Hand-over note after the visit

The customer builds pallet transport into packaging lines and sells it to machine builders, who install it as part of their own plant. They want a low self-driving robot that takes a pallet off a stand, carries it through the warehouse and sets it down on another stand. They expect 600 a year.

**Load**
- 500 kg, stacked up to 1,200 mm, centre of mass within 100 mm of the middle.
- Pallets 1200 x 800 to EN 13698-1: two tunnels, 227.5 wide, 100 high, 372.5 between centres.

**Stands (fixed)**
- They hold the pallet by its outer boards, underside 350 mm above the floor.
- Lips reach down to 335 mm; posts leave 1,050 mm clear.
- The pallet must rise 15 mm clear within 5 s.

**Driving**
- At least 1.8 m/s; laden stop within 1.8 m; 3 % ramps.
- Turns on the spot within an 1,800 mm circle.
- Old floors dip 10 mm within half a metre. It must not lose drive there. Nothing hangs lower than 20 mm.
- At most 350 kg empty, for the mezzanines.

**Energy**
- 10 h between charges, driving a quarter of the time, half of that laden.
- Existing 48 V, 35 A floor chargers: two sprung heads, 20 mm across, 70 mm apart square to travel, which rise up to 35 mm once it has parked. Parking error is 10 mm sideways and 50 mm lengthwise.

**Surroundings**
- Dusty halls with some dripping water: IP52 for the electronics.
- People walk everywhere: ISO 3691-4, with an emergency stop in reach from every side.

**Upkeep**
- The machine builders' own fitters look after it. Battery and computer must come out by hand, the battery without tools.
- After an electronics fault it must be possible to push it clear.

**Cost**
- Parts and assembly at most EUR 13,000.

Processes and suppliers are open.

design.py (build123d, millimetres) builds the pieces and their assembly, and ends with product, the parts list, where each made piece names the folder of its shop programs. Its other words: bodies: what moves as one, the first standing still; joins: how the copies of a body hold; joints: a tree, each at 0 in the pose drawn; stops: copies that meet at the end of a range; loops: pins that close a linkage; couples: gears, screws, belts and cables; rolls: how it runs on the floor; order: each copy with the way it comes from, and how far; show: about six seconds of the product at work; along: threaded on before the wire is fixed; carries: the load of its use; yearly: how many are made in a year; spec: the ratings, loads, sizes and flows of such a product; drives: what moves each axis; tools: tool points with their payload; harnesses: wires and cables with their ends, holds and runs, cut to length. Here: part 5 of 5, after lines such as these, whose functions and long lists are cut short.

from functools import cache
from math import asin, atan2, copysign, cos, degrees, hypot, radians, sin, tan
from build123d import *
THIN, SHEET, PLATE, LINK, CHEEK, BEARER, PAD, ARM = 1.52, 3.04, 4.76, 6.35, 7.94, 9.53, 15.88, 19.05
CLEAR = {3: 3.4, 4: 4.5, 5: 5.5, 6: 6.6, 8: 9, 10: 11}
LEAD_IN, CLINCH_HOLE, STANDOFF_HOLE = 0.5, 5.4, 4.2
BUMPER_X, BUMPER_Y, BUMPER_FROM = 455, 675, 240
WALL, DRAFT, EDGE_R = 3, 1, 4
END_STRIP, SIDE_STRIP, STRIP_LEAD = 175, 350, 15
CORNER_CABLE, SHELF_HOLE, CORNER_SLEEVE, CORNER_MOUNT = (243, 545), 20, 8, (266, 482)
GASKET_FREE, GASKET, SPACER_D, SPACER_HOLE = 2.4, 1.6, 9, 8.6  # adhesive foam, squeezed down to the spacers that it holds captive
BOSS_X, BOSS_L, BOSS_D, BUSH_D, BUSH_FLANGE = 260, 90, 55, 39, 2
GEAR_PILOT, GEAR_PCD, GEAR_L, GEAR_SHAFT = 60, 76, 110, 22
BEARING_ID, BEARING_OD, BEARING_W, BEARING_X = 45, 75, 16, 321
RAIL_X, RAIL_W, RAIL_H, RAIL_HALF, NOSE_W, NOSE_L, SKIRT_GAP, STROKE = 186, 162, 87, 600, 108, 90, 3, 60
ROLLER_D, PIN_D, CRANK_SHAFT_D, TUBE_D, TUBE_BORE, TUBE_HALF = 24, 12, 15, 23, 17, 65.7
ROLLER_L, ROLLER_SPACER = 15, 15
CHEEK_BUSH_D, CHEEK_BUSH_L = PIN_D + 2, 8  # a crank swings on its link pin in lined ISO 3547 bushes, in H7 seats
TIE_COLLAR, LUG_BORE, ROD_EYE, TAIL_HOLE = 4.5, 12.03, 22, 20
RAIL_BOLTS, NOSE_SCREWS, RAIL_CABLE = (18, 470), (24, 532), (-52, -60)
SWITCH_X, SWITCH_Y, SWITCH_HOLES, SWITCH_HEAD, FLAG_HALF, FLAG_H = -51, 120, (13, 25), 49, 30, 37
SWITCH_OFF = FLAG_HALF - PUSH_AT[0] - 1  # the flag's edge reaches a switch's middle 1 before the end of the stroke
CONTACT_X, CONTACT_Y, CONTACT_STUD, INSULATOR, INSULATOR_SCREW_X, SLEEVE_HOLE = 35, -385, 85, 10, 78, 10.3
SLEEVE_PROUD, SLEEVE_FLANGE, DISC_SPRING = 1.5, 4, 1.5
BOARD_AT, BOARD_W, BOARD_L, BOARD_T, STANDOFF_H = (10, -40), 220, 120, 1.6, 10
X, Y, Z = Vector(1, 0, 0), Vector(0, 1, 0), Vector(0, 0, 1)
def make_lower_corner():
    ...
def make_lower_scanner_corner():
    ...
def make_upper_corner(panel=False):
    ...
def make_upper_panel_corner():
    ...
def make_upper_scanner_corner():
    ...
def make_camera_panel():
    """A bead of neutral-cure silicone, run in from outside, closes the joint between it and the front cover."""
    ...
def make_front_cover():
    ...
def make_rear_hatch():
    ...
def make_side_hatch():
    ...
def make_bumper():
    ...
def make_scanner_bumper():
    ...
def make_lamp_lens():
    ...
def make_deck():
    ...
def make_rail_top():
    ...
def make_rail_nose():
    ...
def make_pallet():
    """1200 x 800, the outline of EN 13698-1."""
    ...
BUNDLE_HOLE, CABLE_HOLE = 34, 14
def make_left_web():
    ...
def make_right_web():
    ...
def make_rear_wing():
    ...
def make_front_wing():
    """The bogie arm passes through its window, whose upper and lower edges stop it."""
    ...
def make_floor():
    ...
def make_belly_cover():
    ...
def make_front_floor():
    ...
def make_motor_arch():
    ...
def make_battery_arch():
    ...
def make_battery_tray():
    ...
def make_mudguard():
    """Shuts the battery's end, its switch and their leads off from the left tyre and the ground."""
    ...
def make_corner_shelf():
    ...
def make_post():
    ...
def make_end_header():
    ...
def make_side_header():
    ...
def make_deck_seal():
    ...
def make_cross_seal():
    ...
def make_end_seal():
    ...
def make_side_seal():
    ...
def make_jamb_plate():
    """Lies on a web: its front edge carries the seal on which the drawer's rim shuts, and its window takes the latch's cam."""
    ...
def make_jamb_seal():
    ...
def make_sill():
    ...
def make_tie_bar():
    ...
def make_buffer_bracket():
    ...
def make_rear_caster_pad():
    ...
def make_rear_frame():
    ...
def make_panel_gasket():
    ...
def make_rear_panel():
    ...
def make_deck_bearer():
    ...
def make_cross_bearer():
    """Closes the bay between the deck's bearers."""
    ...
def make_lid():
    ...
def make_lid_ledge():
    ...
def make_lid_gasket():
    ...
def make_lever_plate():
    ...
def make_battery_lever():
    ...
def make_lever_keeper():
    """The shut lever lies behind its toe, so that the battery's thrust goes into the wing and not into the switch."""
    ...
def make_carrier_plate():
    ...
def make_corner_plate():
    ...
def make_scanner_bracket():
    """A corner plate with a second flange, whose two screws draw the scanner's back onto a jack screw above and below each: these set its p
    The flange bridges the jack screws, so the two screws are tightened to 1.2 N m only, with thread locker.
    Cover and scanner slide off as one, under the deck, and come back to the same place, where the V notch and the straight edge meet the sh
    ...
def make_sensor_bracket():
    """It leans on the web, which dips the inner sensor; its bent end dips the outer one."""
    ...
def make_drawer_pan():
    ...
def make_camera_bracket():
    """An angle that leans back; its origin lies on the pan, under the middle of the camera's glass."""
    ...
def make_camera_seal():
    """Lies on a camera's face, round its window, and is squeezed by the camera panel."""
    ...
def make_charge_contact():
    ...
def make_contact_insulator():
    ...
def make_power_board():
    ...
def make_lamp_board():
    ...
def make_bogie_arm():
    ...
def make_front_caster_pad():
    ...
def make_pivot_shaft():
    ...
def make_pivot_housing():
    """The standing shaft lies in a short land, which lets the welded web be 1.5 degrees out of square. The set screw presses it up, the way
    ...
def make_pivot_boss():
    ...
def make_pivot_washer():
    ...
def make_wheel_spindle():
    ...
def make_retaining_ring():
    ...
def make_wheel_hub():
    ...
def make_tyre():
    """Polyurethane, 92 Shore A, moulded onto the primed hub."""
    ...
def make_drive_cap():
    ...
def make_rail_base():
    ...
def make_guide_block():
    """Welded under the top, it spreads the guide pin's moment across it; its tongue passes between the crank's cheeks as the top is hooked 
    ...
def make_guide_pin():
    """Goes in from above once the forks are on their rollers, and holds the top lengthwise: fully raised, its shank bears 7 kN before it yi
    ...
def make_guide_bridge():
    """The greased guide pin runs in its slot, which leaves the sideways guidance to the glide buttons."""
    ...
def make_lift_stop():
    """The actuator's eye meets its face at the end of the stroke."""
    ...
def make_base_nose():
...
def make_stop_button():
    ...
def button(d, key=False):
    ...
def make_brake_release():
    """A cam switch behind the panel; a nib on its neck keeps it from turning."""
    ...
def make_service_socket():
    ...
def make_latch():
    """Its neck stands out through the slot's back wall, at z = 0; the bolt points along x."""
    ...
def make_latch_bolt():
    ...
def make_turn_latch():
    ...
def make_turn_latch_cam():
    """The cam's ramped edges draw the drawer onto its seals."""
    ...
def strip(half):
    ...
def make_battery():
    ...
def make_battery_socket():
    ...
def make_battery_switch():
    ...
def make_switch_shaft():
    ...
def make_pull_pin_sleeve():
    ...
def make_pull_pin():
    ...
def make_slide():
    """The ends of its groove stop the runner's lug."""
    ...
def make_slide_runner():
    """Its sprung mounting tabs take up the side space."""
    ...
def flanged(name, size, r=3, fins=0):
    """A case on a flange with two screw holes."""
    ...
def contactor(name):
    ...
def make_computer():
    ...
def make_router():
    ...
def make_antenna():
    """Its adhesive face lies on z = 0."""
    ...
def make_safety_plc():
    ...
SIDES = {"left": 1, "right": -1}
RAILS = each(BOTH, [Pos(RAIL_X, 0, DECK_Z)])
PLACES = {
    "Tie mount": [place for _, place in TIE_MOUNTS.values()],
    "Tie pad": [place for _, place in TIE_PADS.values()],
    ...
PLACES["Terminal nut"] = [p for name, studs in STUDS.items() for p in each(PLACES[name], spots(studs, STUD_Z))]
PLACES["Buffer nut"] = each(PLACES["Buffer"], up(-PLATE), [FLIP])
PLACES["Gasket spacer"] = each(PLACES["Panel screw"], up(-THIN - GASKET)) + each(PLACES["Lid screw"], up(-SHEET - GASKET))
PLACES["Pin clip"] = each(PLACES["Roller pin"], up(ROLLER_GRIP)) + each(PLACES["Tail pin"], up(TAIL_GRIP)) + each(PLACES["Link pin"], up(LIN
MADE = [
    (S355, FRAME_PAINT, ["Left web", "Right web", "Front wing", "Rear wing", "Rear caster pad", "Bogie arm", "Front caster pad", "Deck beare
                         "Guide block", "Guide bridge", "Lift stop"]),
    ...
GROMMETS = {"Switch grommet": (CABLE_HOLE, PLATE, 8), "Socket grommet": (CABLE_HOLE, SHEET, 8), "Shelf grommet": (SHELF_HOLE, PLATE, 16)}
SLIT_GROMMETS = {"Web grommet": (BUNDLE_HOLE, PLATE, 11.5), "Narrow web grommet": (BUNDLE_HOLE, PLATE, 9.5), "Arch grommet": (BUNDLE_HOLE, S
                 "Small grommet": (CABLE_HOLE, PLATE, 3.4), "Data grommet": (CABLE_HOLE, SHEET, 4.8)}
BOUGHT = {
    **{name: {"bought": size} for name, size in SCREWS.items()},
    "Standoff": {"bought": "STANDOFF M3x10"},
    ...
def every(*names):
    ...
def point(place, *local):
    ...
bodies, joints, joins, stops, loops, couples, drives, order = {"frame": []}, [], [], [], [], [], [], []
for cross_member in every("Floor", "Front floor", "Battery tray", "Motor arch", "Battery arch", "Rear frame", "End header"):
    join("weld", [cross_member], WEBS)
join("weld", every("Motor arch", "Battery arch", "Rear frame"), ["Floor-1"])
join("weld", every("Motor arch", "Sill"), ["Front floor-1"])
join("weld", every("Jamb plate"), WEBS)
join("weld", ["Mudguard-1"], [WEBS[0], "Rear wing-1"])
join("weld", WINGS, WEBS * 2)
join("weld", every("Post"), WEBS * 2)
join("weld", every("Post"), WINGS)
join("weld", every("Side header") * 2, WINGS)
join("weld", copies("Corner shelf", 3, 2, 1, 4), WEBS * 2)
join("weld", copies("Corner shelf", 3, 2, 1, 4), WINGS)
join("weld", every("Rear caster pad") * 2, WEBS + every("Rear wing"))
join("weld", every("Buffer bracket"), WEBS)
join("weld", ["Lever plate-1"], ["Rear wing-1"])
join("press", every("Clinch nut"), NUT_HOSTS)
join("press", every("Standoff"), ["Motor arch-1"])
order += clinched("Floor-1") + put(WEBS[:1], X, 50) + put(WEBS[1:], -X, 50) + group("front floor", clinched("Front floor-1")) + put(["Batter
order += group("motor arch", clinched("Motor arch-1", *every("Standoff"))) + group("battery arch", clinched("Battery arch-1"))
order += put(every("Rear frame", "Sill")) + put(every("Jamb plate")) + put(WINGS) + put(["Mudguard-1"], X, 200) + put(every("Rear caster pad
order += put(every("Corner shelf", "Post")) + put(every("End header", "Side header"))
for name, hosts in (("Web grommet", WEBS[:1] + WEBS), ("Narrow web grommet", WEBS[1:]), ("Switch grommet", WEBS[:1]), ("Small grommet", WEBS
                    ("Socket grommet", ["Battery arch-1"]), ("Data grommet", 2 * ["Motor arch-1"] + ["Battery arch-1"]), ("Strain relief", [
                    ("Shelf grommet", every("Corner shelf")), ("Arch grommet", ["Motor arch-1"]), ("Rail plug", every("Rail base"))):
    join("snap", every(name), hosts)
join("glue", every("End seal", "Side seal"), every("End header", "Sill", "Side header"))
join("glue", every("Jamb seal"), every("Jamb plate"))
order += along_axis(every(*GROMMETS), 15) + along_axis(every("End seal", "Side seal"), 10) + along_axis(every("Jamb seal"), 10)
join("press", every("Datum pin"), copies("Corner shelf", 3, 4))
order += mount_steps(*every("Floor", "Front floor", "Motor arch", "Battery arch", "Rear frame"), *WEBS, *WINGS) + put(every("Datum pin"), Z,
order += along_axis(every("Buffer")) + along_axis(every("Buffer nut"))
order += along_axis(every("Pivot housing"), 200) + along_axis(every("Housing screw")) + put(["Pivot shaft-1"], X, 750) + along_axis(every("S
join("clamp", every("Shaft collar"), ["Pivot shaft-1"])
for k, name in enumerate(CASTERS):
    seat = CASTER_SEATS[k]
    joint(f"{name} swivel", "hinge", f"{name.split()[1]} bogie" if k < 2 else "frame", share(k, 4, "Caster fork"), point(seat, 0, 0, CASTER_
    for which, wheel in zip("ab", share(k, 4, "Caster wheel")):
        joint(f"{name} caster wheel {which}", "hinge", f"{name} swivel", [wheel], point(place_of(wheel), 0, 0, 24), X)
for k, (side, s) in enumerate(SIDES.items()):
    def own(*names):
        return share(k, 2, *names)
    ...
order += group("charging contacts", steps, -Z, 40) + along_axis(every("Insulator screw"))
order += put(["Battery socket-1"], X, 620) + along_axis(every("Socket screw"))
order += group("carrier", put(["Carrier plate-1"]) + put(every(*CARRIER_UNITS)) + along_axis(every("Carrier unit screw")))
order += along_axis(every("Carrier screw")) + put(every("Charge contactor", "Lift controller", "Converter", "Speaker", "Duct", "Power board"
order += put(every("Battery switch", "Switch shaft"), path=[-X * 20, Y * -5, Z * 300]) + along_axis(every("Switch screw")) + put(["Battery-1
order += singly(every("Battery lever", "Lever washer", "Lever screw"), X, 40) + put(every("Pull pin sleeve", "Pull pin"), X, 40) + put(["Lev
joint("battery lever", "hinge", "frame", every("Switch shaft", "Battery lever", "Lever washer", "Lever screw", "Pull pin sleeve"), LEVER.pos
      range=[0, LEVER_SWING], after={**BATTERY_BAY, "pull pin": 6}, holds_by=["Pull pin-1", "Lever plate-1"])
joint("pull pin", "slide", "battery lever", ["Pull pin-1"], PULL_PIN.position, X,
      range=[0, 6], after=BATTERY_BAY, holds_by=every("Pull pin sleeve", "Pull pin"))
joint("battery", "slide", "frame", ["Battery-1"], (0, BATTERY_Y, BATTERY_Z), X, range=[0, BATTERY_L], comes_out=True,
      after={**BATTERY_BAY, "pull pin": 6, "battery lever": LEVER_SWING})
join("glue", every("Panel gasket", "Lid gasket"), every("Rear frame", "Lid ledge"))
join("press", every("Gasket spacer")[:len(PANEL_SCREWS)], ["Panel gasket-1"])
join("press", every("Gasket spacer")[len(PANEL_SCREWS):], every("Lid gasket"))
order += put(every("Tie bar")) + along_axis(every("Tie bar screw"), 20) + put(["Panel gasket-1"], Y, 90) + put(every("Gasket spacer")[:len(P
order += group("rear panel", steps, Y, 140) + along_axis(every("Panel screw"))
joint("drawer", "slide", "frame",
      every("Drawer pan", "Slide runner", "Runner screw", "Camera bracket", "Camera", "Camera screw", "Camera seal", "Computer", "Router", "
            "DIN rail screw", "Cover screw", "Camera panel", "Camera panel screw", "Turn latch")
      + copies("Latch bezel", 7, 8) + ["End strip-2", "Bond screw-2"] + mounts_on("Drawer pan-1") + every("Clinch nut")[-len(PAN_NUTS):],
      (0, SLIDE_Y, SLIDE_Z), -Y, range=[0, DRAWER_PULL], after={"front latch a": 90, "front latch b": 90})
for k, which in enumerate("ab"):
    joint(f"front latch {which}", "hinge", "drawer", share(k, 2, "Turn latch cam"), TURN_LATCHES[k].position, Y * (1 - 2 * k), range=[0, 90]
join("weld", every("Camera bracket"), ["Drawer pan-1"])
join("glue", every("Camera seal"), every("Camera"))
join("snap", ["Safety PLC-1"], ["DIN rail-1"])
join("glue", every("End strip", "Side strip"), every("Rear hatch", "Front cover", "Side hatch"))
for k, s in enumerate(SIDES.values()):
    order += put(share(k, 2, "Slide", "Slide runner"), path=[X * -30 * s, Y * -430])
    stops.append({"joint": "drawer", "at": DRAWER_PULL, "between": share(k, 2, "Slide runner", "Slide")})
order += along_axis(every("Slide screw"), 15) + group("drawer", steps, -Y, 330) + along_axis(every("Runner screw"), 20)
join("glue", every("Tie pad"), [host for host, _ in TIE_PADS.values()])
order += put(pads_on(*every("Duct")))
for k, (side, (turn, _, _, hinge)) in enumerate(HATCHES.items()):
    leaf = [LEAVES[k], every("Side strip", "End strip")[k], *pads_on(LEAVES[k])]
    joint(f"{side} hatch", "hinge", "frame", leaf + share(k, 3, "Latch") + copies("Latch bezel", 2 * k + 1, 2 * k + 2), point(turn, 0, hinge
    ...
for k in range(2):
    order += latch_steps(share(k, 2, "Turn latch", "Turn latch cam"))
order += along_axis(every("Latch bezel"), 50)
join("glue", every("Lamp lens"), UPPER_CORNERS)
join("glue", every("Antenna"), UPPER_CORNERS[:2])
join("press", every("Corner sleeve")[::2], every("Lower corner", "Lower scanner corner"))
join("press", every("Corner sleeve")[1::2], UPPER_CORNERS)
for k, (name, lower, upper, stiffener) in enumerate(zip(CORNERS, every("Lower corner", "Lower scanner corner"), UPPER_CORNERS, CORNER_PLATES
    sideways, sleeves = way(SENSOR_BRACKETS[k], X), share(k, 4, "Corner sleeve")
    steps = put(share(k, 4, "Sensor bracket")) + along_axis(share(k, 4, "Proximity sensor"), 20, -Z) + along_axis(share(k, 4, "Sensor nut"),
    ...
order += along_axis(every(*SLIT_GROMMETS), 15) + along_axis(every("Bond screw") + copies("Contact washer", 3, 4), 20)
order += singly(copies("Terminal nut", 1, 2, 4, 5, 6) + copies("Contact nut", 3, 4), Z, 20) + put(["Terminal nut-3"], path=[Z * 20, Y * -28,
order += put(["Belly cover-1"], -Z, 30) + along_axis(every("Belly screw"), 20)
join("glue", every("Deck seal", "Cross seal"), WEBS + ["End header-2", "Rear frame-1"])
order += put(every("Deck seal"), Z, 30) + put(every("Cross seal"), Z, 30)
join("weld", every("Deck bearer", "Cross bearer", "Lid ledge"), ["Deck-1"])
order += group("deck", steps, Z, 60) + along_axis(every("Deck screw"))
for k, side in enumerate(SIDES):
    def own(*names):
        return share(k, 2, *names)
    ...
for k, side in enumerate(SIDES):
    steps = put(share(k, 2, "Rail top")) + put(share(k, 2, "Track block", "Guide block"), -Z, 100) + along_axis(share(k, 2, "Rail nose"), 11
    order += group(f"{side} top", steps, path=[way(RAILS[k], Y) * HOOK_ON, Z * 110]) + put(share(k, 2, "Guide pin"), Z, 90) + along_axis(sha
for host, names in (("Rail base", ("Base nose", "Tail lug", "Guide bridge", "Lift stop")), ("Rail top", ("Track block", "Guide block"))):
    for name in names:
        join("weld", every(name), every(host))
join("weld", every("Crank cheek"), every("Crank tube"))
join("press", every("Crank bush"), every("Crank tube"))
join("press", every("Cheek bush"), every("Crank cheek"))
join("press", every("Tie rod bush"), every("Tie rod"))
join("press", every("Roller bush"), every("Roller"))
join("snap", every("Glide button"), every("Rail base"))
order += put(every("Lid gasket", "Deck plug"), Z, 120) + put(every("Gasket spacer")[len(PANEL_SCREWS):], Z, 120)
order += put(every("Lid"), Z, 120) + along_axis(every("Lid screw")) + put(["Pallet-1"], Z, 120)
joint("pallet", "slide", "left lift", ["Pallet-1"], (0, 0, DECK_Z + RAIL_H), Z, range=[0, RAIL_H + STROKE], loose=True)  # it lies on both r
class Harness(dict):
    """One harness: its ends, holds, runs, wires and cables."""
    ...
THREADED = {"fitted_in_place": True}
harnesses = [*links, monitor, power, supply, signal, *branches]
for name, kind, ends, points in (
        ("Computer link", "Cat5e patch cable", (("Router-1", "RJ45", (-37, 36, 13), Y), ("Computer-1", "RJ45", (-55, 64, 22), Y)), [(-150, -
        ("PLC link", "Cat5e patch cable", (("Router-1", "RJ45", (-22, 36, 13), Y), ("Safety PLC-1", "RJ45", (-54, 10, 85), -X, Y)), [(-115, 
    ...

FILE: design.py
for k, (side, s) in enumerate(SIDES.items()):
    lift, rail = Harness(f"{side.title()} lift", "Rail bolt-8"), RAILS[k]
    lift.end("controller", "Lift controller-1", "Micro-Fit 2x7", (s * 25, -30, 32), keyed="label", amps=8.5, **THREADED)
    lift.end("actuator", f"Actuator-{k + 1}", "Mini-Fit 2x1", (-38, 80, 7), Y, Z)
    lift.end("feedback", f"Actuator-{k + 1}", "M8 6", (-52, 80, 7), Y)
    lift.hold("hole", point(rail, *RAIL_CABLE, 10), Z, by=f"Strain relief-{k + 1}")
    lift.run("hole", "controller", point(rail, *RAIL_CABLE, -25), (s * 60, 140, 288), cover="braid")
    lift.run("hole", "actuator")
    lift.run("hole", "feedback")
    lift.wire(f"LIFT{k + 1}_A", "controller.1", "actuator.1", "0.75 mm2 red silicone", 5)
    lift.wire(f"LIFT{k + 1}_B", "controller.2", "actuator.2", "0.75 mm2 black silicone", 5)
    lift.cable("6x0.14 flex cable", 4, "controller", "feedback", [f"LIFT{k + 1}_{net}" for net in ("5V", "0V", "HALL1", "HALL2", "BRAKE", "BRAKE_0V")], 3, 1)
    for n, limit in enumerate(("down", "up")):
        lift.end(limit, f"Limit switch-{2 * k + n + 1}", "lead", (-3, -6, SWITCH_HEAD), -Y)
        lift.run("hole", limit, point(rail, SWITCH_X, -20, 40 + 10 * n), *n * [point(rail, SWITCH_X - 6, SWITCH_Y - SWITCH_OFF, 68)])
        lift.cable("3x0.14 cable", 2.9, "controller", limit, [f"LIFT{k + 1}_{limit.upper()}{net}" for net in ("_24V", "_0V", "")], 9 + 3 * n, amps=0.05)
    harnesses.append(lift)


def placed(name, piece):
    return [place * piece for place in PLACES[name]]


if __name__ == "__main__":
    assembly = Compound(children=[
        *placed("Tie mount", make_tie_mount()),  # Tie mount
        *placed("Tie pad", make_tie_pad()),  # Tie pad
        *placed("Bond screw", make_screw("Bond screw")),  # Bond screw
        *placed("Floor", make_floor()),  # Floor
        *placed("Front floor", make_front_floor()),  # Front floor
        *placed("Belly cover", make_belly_cover()),  # Belly cover
        *placed("Belly screw", make_screw("Belly screw")),  # Belly screw
        *placed("Mudguard", make_mudguard()),  # Mudguard
        *placed("Jamb plate", make_jamb_plate()),  # Jamb plate
        *placed("Left web", make_left_web()),  # Left web
        *placed("Right web", make_right_web()),  # Right web
        *placed("Rear wing", make_rear_wing()),  # Rear wing
        *placed("Front wing", make_front_wing()),  # Front wing
        *placed("Motor arch", make_motor_arch()),  # Motor arch
        *placed("Battery arch", make_battery_arch()),  # Battery arch
        *placed("Battery tray", make_battery_tray()),  # Battery tray
        *placed("Rear frame", make_rear_frame()),  # Rear frame
        *placed("Corner shelf", make_corner_shelf()),  # Corner shelf
        *placed("Rear caster pad", make_rear_caster_pad()),  # Rear caster pad
        *placed("Post", make_post()),  # Post
        *placed("End header", make_end_header()),  # End header
        *placed("Side header", make_side_header()),  # Side header
        *placed("End seal", make_end_seal()),  # End seal
        *placed("Side seal", make_side_seal()),  # Side seal
        *placed("Tie bar", make_tie_bar()),  # Tie bar
        *placed("Tie bar screw", make_screw("Tie bar screw")),  # Tie bar screw
        *placed("Buffer bracket", make_buffer_bracket()),  # Buffer bracket
        *placed("Buffer", make_buffer()),  # Buffer
        *placed("Clinch nut", make_clinch_nut()),  # Clinch nut
        *placed("Sill", make_sill()),  # Sill
        *placed("Lever plate", make_lever_plate()),  # Lever plate
        *placed("Lever keeper", make_lever_keeper()),  # Lever keeper
        *placed("Keeper screw", make_screw("Keeper screw")),  # Keeper screw
        *placed("Switch grommet", grommet(*GROMMETS["Switch grommet"])),  # Switch grommet
        *placed("Shelf grommet", grommet(*GROMMETS["Shelf grommet"])),  # Shelf grommet
        *placed("Socket grommet", grommet(*GROMMETS["Socket grommet"])),  # Socket grommet
        *placed("Data grommet", grommet(*SLIT_GROMMETS["Data grommet"])),  # Data grommet
        *placed("Web grommet", grommet(*SLIT_GROMMETS["Web grommet"])),  # Web grommet
        *placed("Narrow web grommet", grommet(*SLIT_GROMMETS["Narrow web grommet"])),  # Narrow web grommet
        *placed("Arch grommet", grommet(*SLIT_GROMMETS["Arch grommet"])),  # Arch grommet
        *placed("Strain relief", grommet(CABLE_HOLE, PLATE, 8, 14)),  # Strain relief
        *placed("Small grommet", grommet(*SLIT_GROMMETS["Small grommet"])),  # Small grommet
        *placed("Pivot housing", make_pivot_housing()),  # Pivot housing
        *placed("Housing screw", make_screw("Housing screw")),  # Housing screw
        *placed("Shaft set screw", make_screw("Shaft set screw")),  # Shaft set screw
        *placed("Pivot shaft", make_pivot_shaft()),  # Pivot shaft
        *placed("Shaft collar", make_shaft_collar()),  # Shaft collar
        *placed("Collar screw", make_screw("Collar screw")),  # Collar screw
        *placed("Pivot washer", make_pivot_washer()),  # Pivot washer
        *placed("Pivot screw", make_screw("Pivot screw")),  # Pivot screw
        *placed("Bogie arm", make_bogie_arm()),  # Bogie arm
        *placed("Front caster pad", make_front_caster_pad()),  # Front caster pad
        *placed("Pivot boss", make_pivot_boss()),  # Pivot boss
        *placed("Pivot bush", ring(BUSH_D, 35, 24, (47, BUSH_FLANGE))),  # Pivot bush
        *placed("Gearbox", make_gearbox()),  # Gearbox
        *placed("Gearbox output", make_gearbox_output()),  # Gearbox output
        *placed("Gearbox input", make_gearbox_input()),  # Gearbox input
        *placed("Motor", make_motor()),  # Motor
        *placed("Rotor", make_rotor()),  # Rotor
        *placed("Motor screw", make_screw("Motor screw")),  # Motor screw
        *placed("Brake", make_brake()),  # Brake
        *placed("Brake screw", make_screw("Brake screw")),  # Brake screw
        *placed("Encoder", make_encoder()),  # Encoder
        *placed("Encoder screw", make_screw("Encoder screw")),  # Encoder screw
        *placed("Wheel spindle", make_wheel_spindle()),  # Wheel spindle
        *placed("Shaft seal", ring(35, GEAR_SHAFT, 7)),  # Shaft seal
        *placed("Spindle screw", make_screw("Spindle screw")),  # Spindle screw
        *placed("Bearing inner ring", ring(59.9, BEARING_ID, BEARING_W)),  # Bearing inner ring
        *placed("Bearing outer ring", ring(BEARING_OD, 60, BEARING_W)),  # Bearing outer ring
        *placed("Retaining ring", make_retaining_ring()),  # Retaining ring
        *placed("Ring screw", make_screw("Ring screw")),  # Ring screw
        *placed("Wheel hub", make_wheel_hub()),  # Wheel hub
        *placed("Tyre", make_tyre()),  # Tyre
        *placed("Drive cap", make_drive_cap()),  # Drive cap
        *placed("Key", make_key()),  # Key
        *placed("Cap set screw", make_screw("Cap set screw")),  # Cap set screw
        *placed("Cap screw", make_screw("Cap screw")),  # Cap screw
        *placed("Caster plate", make_caster_plate()),  # Caster plate
        *placed("Caster fork", make_caster_fork()),  # Caster fork
        *placed("Caster wheel", make_caster_wheel()),  # Caster wheel
        *placed("Caster screw", make_screw("Caster screw")),  # Caster screw
        *placed("Battery", make_battery()),  # Battery
        *placed("Battery socket", make_battery_socket()),  # Battery socket
        *placed("Socket screw", make_screw("Socket screw")),  # Socket screw
        *placed("Battery switch", make_battery_switch()),  # Battery switch
        *placed("Switch screw", make_screw("Switch screw")),  # Switch screw
        *placed("Switch shaft", make_switch_shaft()),  # Switch shaft
        *placed("Battery lever", make_battery_lever()),  # Battery lever
        *placed("Lever washer", ring(15, 5.3, 1.2)),  # Lever washer
        *placed("Lever screw", make_screw("Lever screw")),  # Lever screw
        *placed("Pull pin sleeve", make_pull_pin_sleeve()),  # Pull pin sleeve
        *placed("Pull pin", make_pull_pin()),  # Pull pin
        *placed("Contact insulator", make_contact_insulator()),  # Contact insulator
        *placed("Charge contact", make_charge_contact()),  # Charge contact
        *placed("Contact screw", make_screw("Contact screw")),  # Contact screw
        *placed("Contact sleeve", ring(10, 6.4, INSULATOR + SLEEVE_PROUD, (16, SLEEVE_FLANGE))),  # Contact sleeve
        *placed("Wave washer", ring(16, 10.5, SLEEVE_PROUD)),  # Wave washer
        *placed("Contact washer", ring(14, 6.4, DISC_SPRING)),  # Contact washer
        *placed("Contact nut", nut(6, 10, 5.2)),  # Contact nut
        *placed("Insulator screw", make_screw("Insulator screw")),  # Insulator screw
        *placed("Carrier plate", make_carrier_plate()),  # Carrier plate
        *placed("Carrier screw", make_screw("Carrier screw")),  # Carrier screw
        *placed("Carrier unit screw", make_screw("Carrier unit screw")),  # Carrier unit screw
        *placed("Unit screw", make_screw("Unit screw")),  # Unit screw
        *placed("Duct", make_duct()),  # Duct
        *placed("Standoff", ring(STANDOFF_HOLE, 3, STANDOFF_H)),  # Standoff
        *placed("Power board", make_power_board()),  # Power board
        *placed("Board screw", make_screw("Board screw")),  # Board screw
        *placed("Panel gasket", make_panel_gasket()),  # Panel gasket
        *placed("Rear panel", make_rear_panel()),  # Rear panel
        *placed("Panel screw", make_screw("Panel screw")),  # Panel screw
        *placed("Brake release", make_brake_release()),  # Brake release
        *placed("Service socket", make_service_socket()),  # Service socket
        *placed("Panel nut", nut(22, 27, 4)),  # Panel nut
        *placed("Slide", make_slide()),  # Slide
        *placed("Slide runner", make_slide_runner()),  # Slide runner
        *placed("Slide screw", make_screw("Slide screw")),  # Slide screw
        *placed("Runner screw", make_screw("Runner screw")),  # Runner screw
        *placed("Drawer pan", make_drawer_pan()),  # Drawer pan
        *placed("Camera bracket", make_camera_bracket()),  # Camera bracket
        *placed("Camera seal", make_camera_seal()),  # Camera seal
        *placed("Camera", make_camera()),  # Camera
        *placed("Camera screw", make_screw("Camera screw")),  # Camera screw
        *placed("Router", make_router()),  # Router
        *placed("Router screw", make_screw("Router screw")),  # Router screw
        *placed("DIN rail", make_din_rail()),  # DIN rail
        *placed("Safety PLC", make_safety_plc()),  # Safety PLC
        *placed("Drawer screw", make_screw("Drawer screw")),  # Drawer screw
        *placed("DIN rail screw", make_screw("DIN rail screw")),  # DIN rail screw
        *placed("Front cover", make_front_cover()),  # Front cover
        *placed("Camera panel", make_camera_panel()),  # Camera panel
        *placed("Jamb seal", make_jamb_seal()),  # Jamb seal
        *placed("Camera panel screw", make_screw("Camera panel screw")),  # Camera panel screw
        *placed("Cover screw", make_screw("Cover screw")),  # Cover screw
        *placed("Turn latch", make_turn_latch()),  # Turn latch
        *placed("Turn latch cam", make_turn_latch_cam()),  # Turn latch cam
        *placed("Rear hatch", make_rear_hatch()),  # Rear hatch
        *placed("Side hatch", make_side_hatch()),  # Side hatch
        *placed("Hatch pin", make_hatch_pin()),  # Hatch pin
        *placed("Hatch washer", ring(12, 6.4, 1.6)),  # Hatch washer
        *placed("Latch", make_latch()),  # Latch
        *placed("Latch bolt", make_latch_bolt()),  # Latch bolt
        *placed("Latch bezel", ring(25, 16, 3)),  # Latch bezel
        *placed("End strip", strip(END_STRIP)),  # End strip
        *placed("Side strip", strip(SIDE_STRIP)),  # Side strip
        *placed("Sensor bracket", make_sensor_bracket()),  # Sensor bracket
        *placed("Sensor bracket screw", make_screw("Sensor bracket screw")),  # Sensor bracket screw
        *placed("Proximity sensor", make_proximity_sensor()),  # Proximity sensor
        *placed("Sensor nut", nut(12, 17, 4)),  # Sensor nut
        *placed("Lower corner", make_lower_corner()),  # Lower corner
        *placed("Lower scanner corner", make_lower_scanner_corner()),  # Lower scanner corner
        *placed("Upper scanner corner", make_upper_scanner_corner()),  # Upper scanner corner
        *placed("Bumper", make_bumper()),  # Bumper
        *placed("Scanner bumper", make_scanner_bumper()),  # Scanner bumper
        *placed("Scanner bracket", make_scanner_bracket()),  # Scanner bracket
        *placed("Corner plate", make_corner_plate()),  # Corner plate
        *placed("Corner sleeve", ring(CORNER_SLEEVE, CLEAR[5], WALL)),  # Corner sleeve
        *placed("Upper panel corner", make_upper_panel_corner()),  # Upper panel corner
        *placed("Upper corner", make_upper_corner()),  # Upper corner
        *placed("Corner screw", make_screw("Corner screw")),  # Corner screw
        *placed("Lamp lens", make_lamp_lens()),  # Lamp lens
        *placed("Lamp board", make_lamp_board()),  # Lamp board
        *placed("Lamp screw", make_screw("Lamp screw")),  # Lamp screw
        *placed("Stop button", make_stop_button()),  # Stop button
        *placed("Power button", button(16)),  # Power button
        *placed("Mode key", button(16, key=True)),  # Mode key
        *placed("Resume button", button(16)),  # Resume button
        *placed("Button nut", nut(16, 19, 3)),  # Button nut
        *placed("Scanner", make_scanner()),  # Scanner
        *placed("Scanner hood", make_scanner_hood()),  # Scanner hood
        *placed("Scanner screw", make_screw("Scanner screw")),  # Scanner screw
        *placed("Jack screw", make_screw("Jack screw")),  # Jack screw
        *placed("Datum pin", make_datum_pin()),  # Datum pin
        *placed("Antenna", make_antenna()),  # Antenna
        *placed("Deck", make_deck()),  # Deck
        *placed("Deck bearer", make_deck_bearer()),  # Deck bearer
        *placed("Cross bearer", make_cross_bearer()),  # Cross bearer
        *placed("Deck seal", make_deck_seal()),  # Deck seal
        *placed("Cross seal", make_cross_seal()),  # Cross seal
        *placed("Deck screw", make_screw("Deck screw")),  # Deck screw
        *placed("Bumper screw", make_washer_screw()),  # Bumper screw
        *placed("Deck plug", make_deck_plug()),  # Deck plug
        *placed("Lid ledge", make_lid_ledge()),  # Lid ledge
        *placed("Lid gasket", make_lid_gasket()),  # Lid gasket
        *placed("Lid", make_lid()),  # Lid
        *placed("Lid screw", make_screw("Lid screw")),  # Lid screw
        *placed("Rail base", make_rail_base()),  # Rail base
        *placed("Rail top", make_rail_top()),  # Rail top
        *placed("Base nose", make_base_nose()),  # Base nose
        *placed("Tail lug", make_tail_lug()),  # Tail lug
        *placed("Rail bolt", make_screw("Rail bolt")),  # Rail bolt
        *placed("Glide button", make_glide_button()),  # Glide button
        *placed("Crank tube", make_crank_tube()),  # Crank tube
        *placed("Crank cheek", make_crank_cheek()),  # Crank cheek
        *placed("Crank bush", ring(TUBE_BORE, CRANK_SHAFT_D, 20)),  # Crank bush
        *placed("Cheek bush", ring(CHEEK_BUSH_D, PIN_D, CHEEK_BUSH_L)),  # Cheek bush
        *placed("Crank shaft", make_crank_shaft()),  # Crank shaft
        *placed("Shaft clip", clip(12)),  # Shaft clip
        *placed("Roller", make_roller()),  # Roller
        *placed("Roller bush", ring(PIN_D + 2, PIN_D, ROLLER_L)),  # Roller bush
        *placed("Roller pin", make_roller_pin()),  # Roller pin
        *placed("Roller spacer", ring(16, PIN_D + 0.2, ROLLER_SPACER)),  # Roller spacer
        *placed("Tail pin", make_tail_pin()),  # Tail pin
        *placed("Rail plug", make_rail_plug()),  # Rail plug
        *placed("Link pin", make_link_pin()),  # Link pin
        *placed("Tie rod", make_tie_rod()),  # Tie rod
        *placed("Tie rod bush", ring(PIN_D + 2, PIN_D, 6, (18, TIE_COLLAR))),  # Tie rod bush
        *placed("Actuator", make_actuator()),  # Actuator
        *placed("Actuator rod", make_actuator_rod()),  # Actuator rod
        *placed("Limit switch", make_limit_switch()),  # Limit switch
        *placed("Limit switch screw", make_screw("Limit switch screw")),  # Limit switch screw
        *placed("Track block", make_track_block()),  # Track block
        *placed("Rail nose", make_rail_nose()),  # Rail nose
        *placed("Nose screw", make_washer_screw()),  # Nose screw
        *placed("Guide block", make_guide_block()),  # Guide block
        *placed("Guide pin", make_guide_pin()),  # Guide pin
        *placed("Guide bridge", make_guide_bridge()),  # Guide bridge
        *placed("Lift stop", make_lift_stop()),  # Lift stop
        *placed("Guide screw", make_screw("Guide screw")),  # Guide screw
        *placed("Pallet", make_pallet()),  # Pallet
        *placed("Terminal nut", nut(6, 10, 5.2)),  # Terminal nut
        *placed("Buffer nut", nut(6, 10, 5.2)),  # Buffer nut
        *placed("Gasket spacer", ring(SPACER_D, 5.3, GASKET)),  # Gasket spacer
        *placed("Pin clip", clip(9)),  # Pin clip
        *placed("Computer", make_computer()),  # Computer
        *placed("Motor controller", flanged("Motor controller", (72, 146, 45), fins=5)),  # Motor controller

        *placed("Brake contactor", flanged("Brake contactor", (45, 46, 52))),  # Brake contactor
        *placed("Safety contactor", contactor("Safety contactor")),  # Safety contactor
        *placed("Fuse block", flanged("Fuse block", (66, 50, 40))),  # Fuse block
        *placed("Terminal bar", flanged("Terminal bar", (66, 20, 24))),  # Terminal bar
        *placed("Branch fuse block", flanged("Branch fuse block", (66, 24, 24))),  # Branch fuse block
        *placed("Charge contactor", contactor("Charge contactor")),  # Charge contactor
        *placed("Lift controller", flanged("Lift controller", (130, 90, 32), fins=3)),  # Lift controller
        *placed("Converter", flanged("Converter", (66, 130, 40), fins=5)),  # Converter
        *placed("Speaker", flanged("Speaker", (56, 56, 26), 27)),  # Speaker
    ])

ROLL = 600

product = {
    "name": "Pallet-lifting mobile robot",
    "yearly": 600,
    "pieces": {**{name: {"folder": name.lower().replace(" ", "_"), "material": material, "finish": finish} for material, finish, names in MADE for name in names}, **BOUGHT},
    "bodies": bodies,
    "joins": joins,
    "joints": joints,
    "stops": stops,
    "loops": loops,
    "couples": couples,
    "drives": drives,
    "tools": [{"on": top, "at": point(rail, 0, 0, RAIL_H), "payload_kg": 250} for top, rail in zip(every("Rail top"), RAILS)],
    "rolls": {"along": -Y, "wheels": [[j["name"], bodies[j["name"]][j["name"].endswith("wheel")]] for j in joints if "wheel" in j["name"]]},
    "carries": [{"on": every("Rail top"), "newtons": 4905}],
    "order": order,
    "harnesses": harnesses,
    "show": [
        {"light": True, "seconds": 0.3},
        {"move": {"roll": ROLL}, "seconds": 1.5},
        {"move": {"left lift": STROKE, "right lift": STROKE}, "seconds": 3.5},
        {"move": {"roll": 0}, "seconds": 1.5},
        {"move": {"left lift": 0, "right lift": 0}, "seconds": 3.5},
    ],
    # IP52: the electronics bay is shut by welded walls, and by foam under the deck's bearers, the lids, the rear panel and the drawer, and round the cameras. Silicone closes the joint round the camera panel. Each cable or blocked bundle leaves it
    # through a grommet that closes on it. Drives, battery, sensors and their plugs outside it are sealed units.
    "spec": {"size": [2 * BUMPER_X, 2 * BUMPER_Y, None], "grams": 315000, "volts": 48, "ip": 52, "run_hours": 10},
}
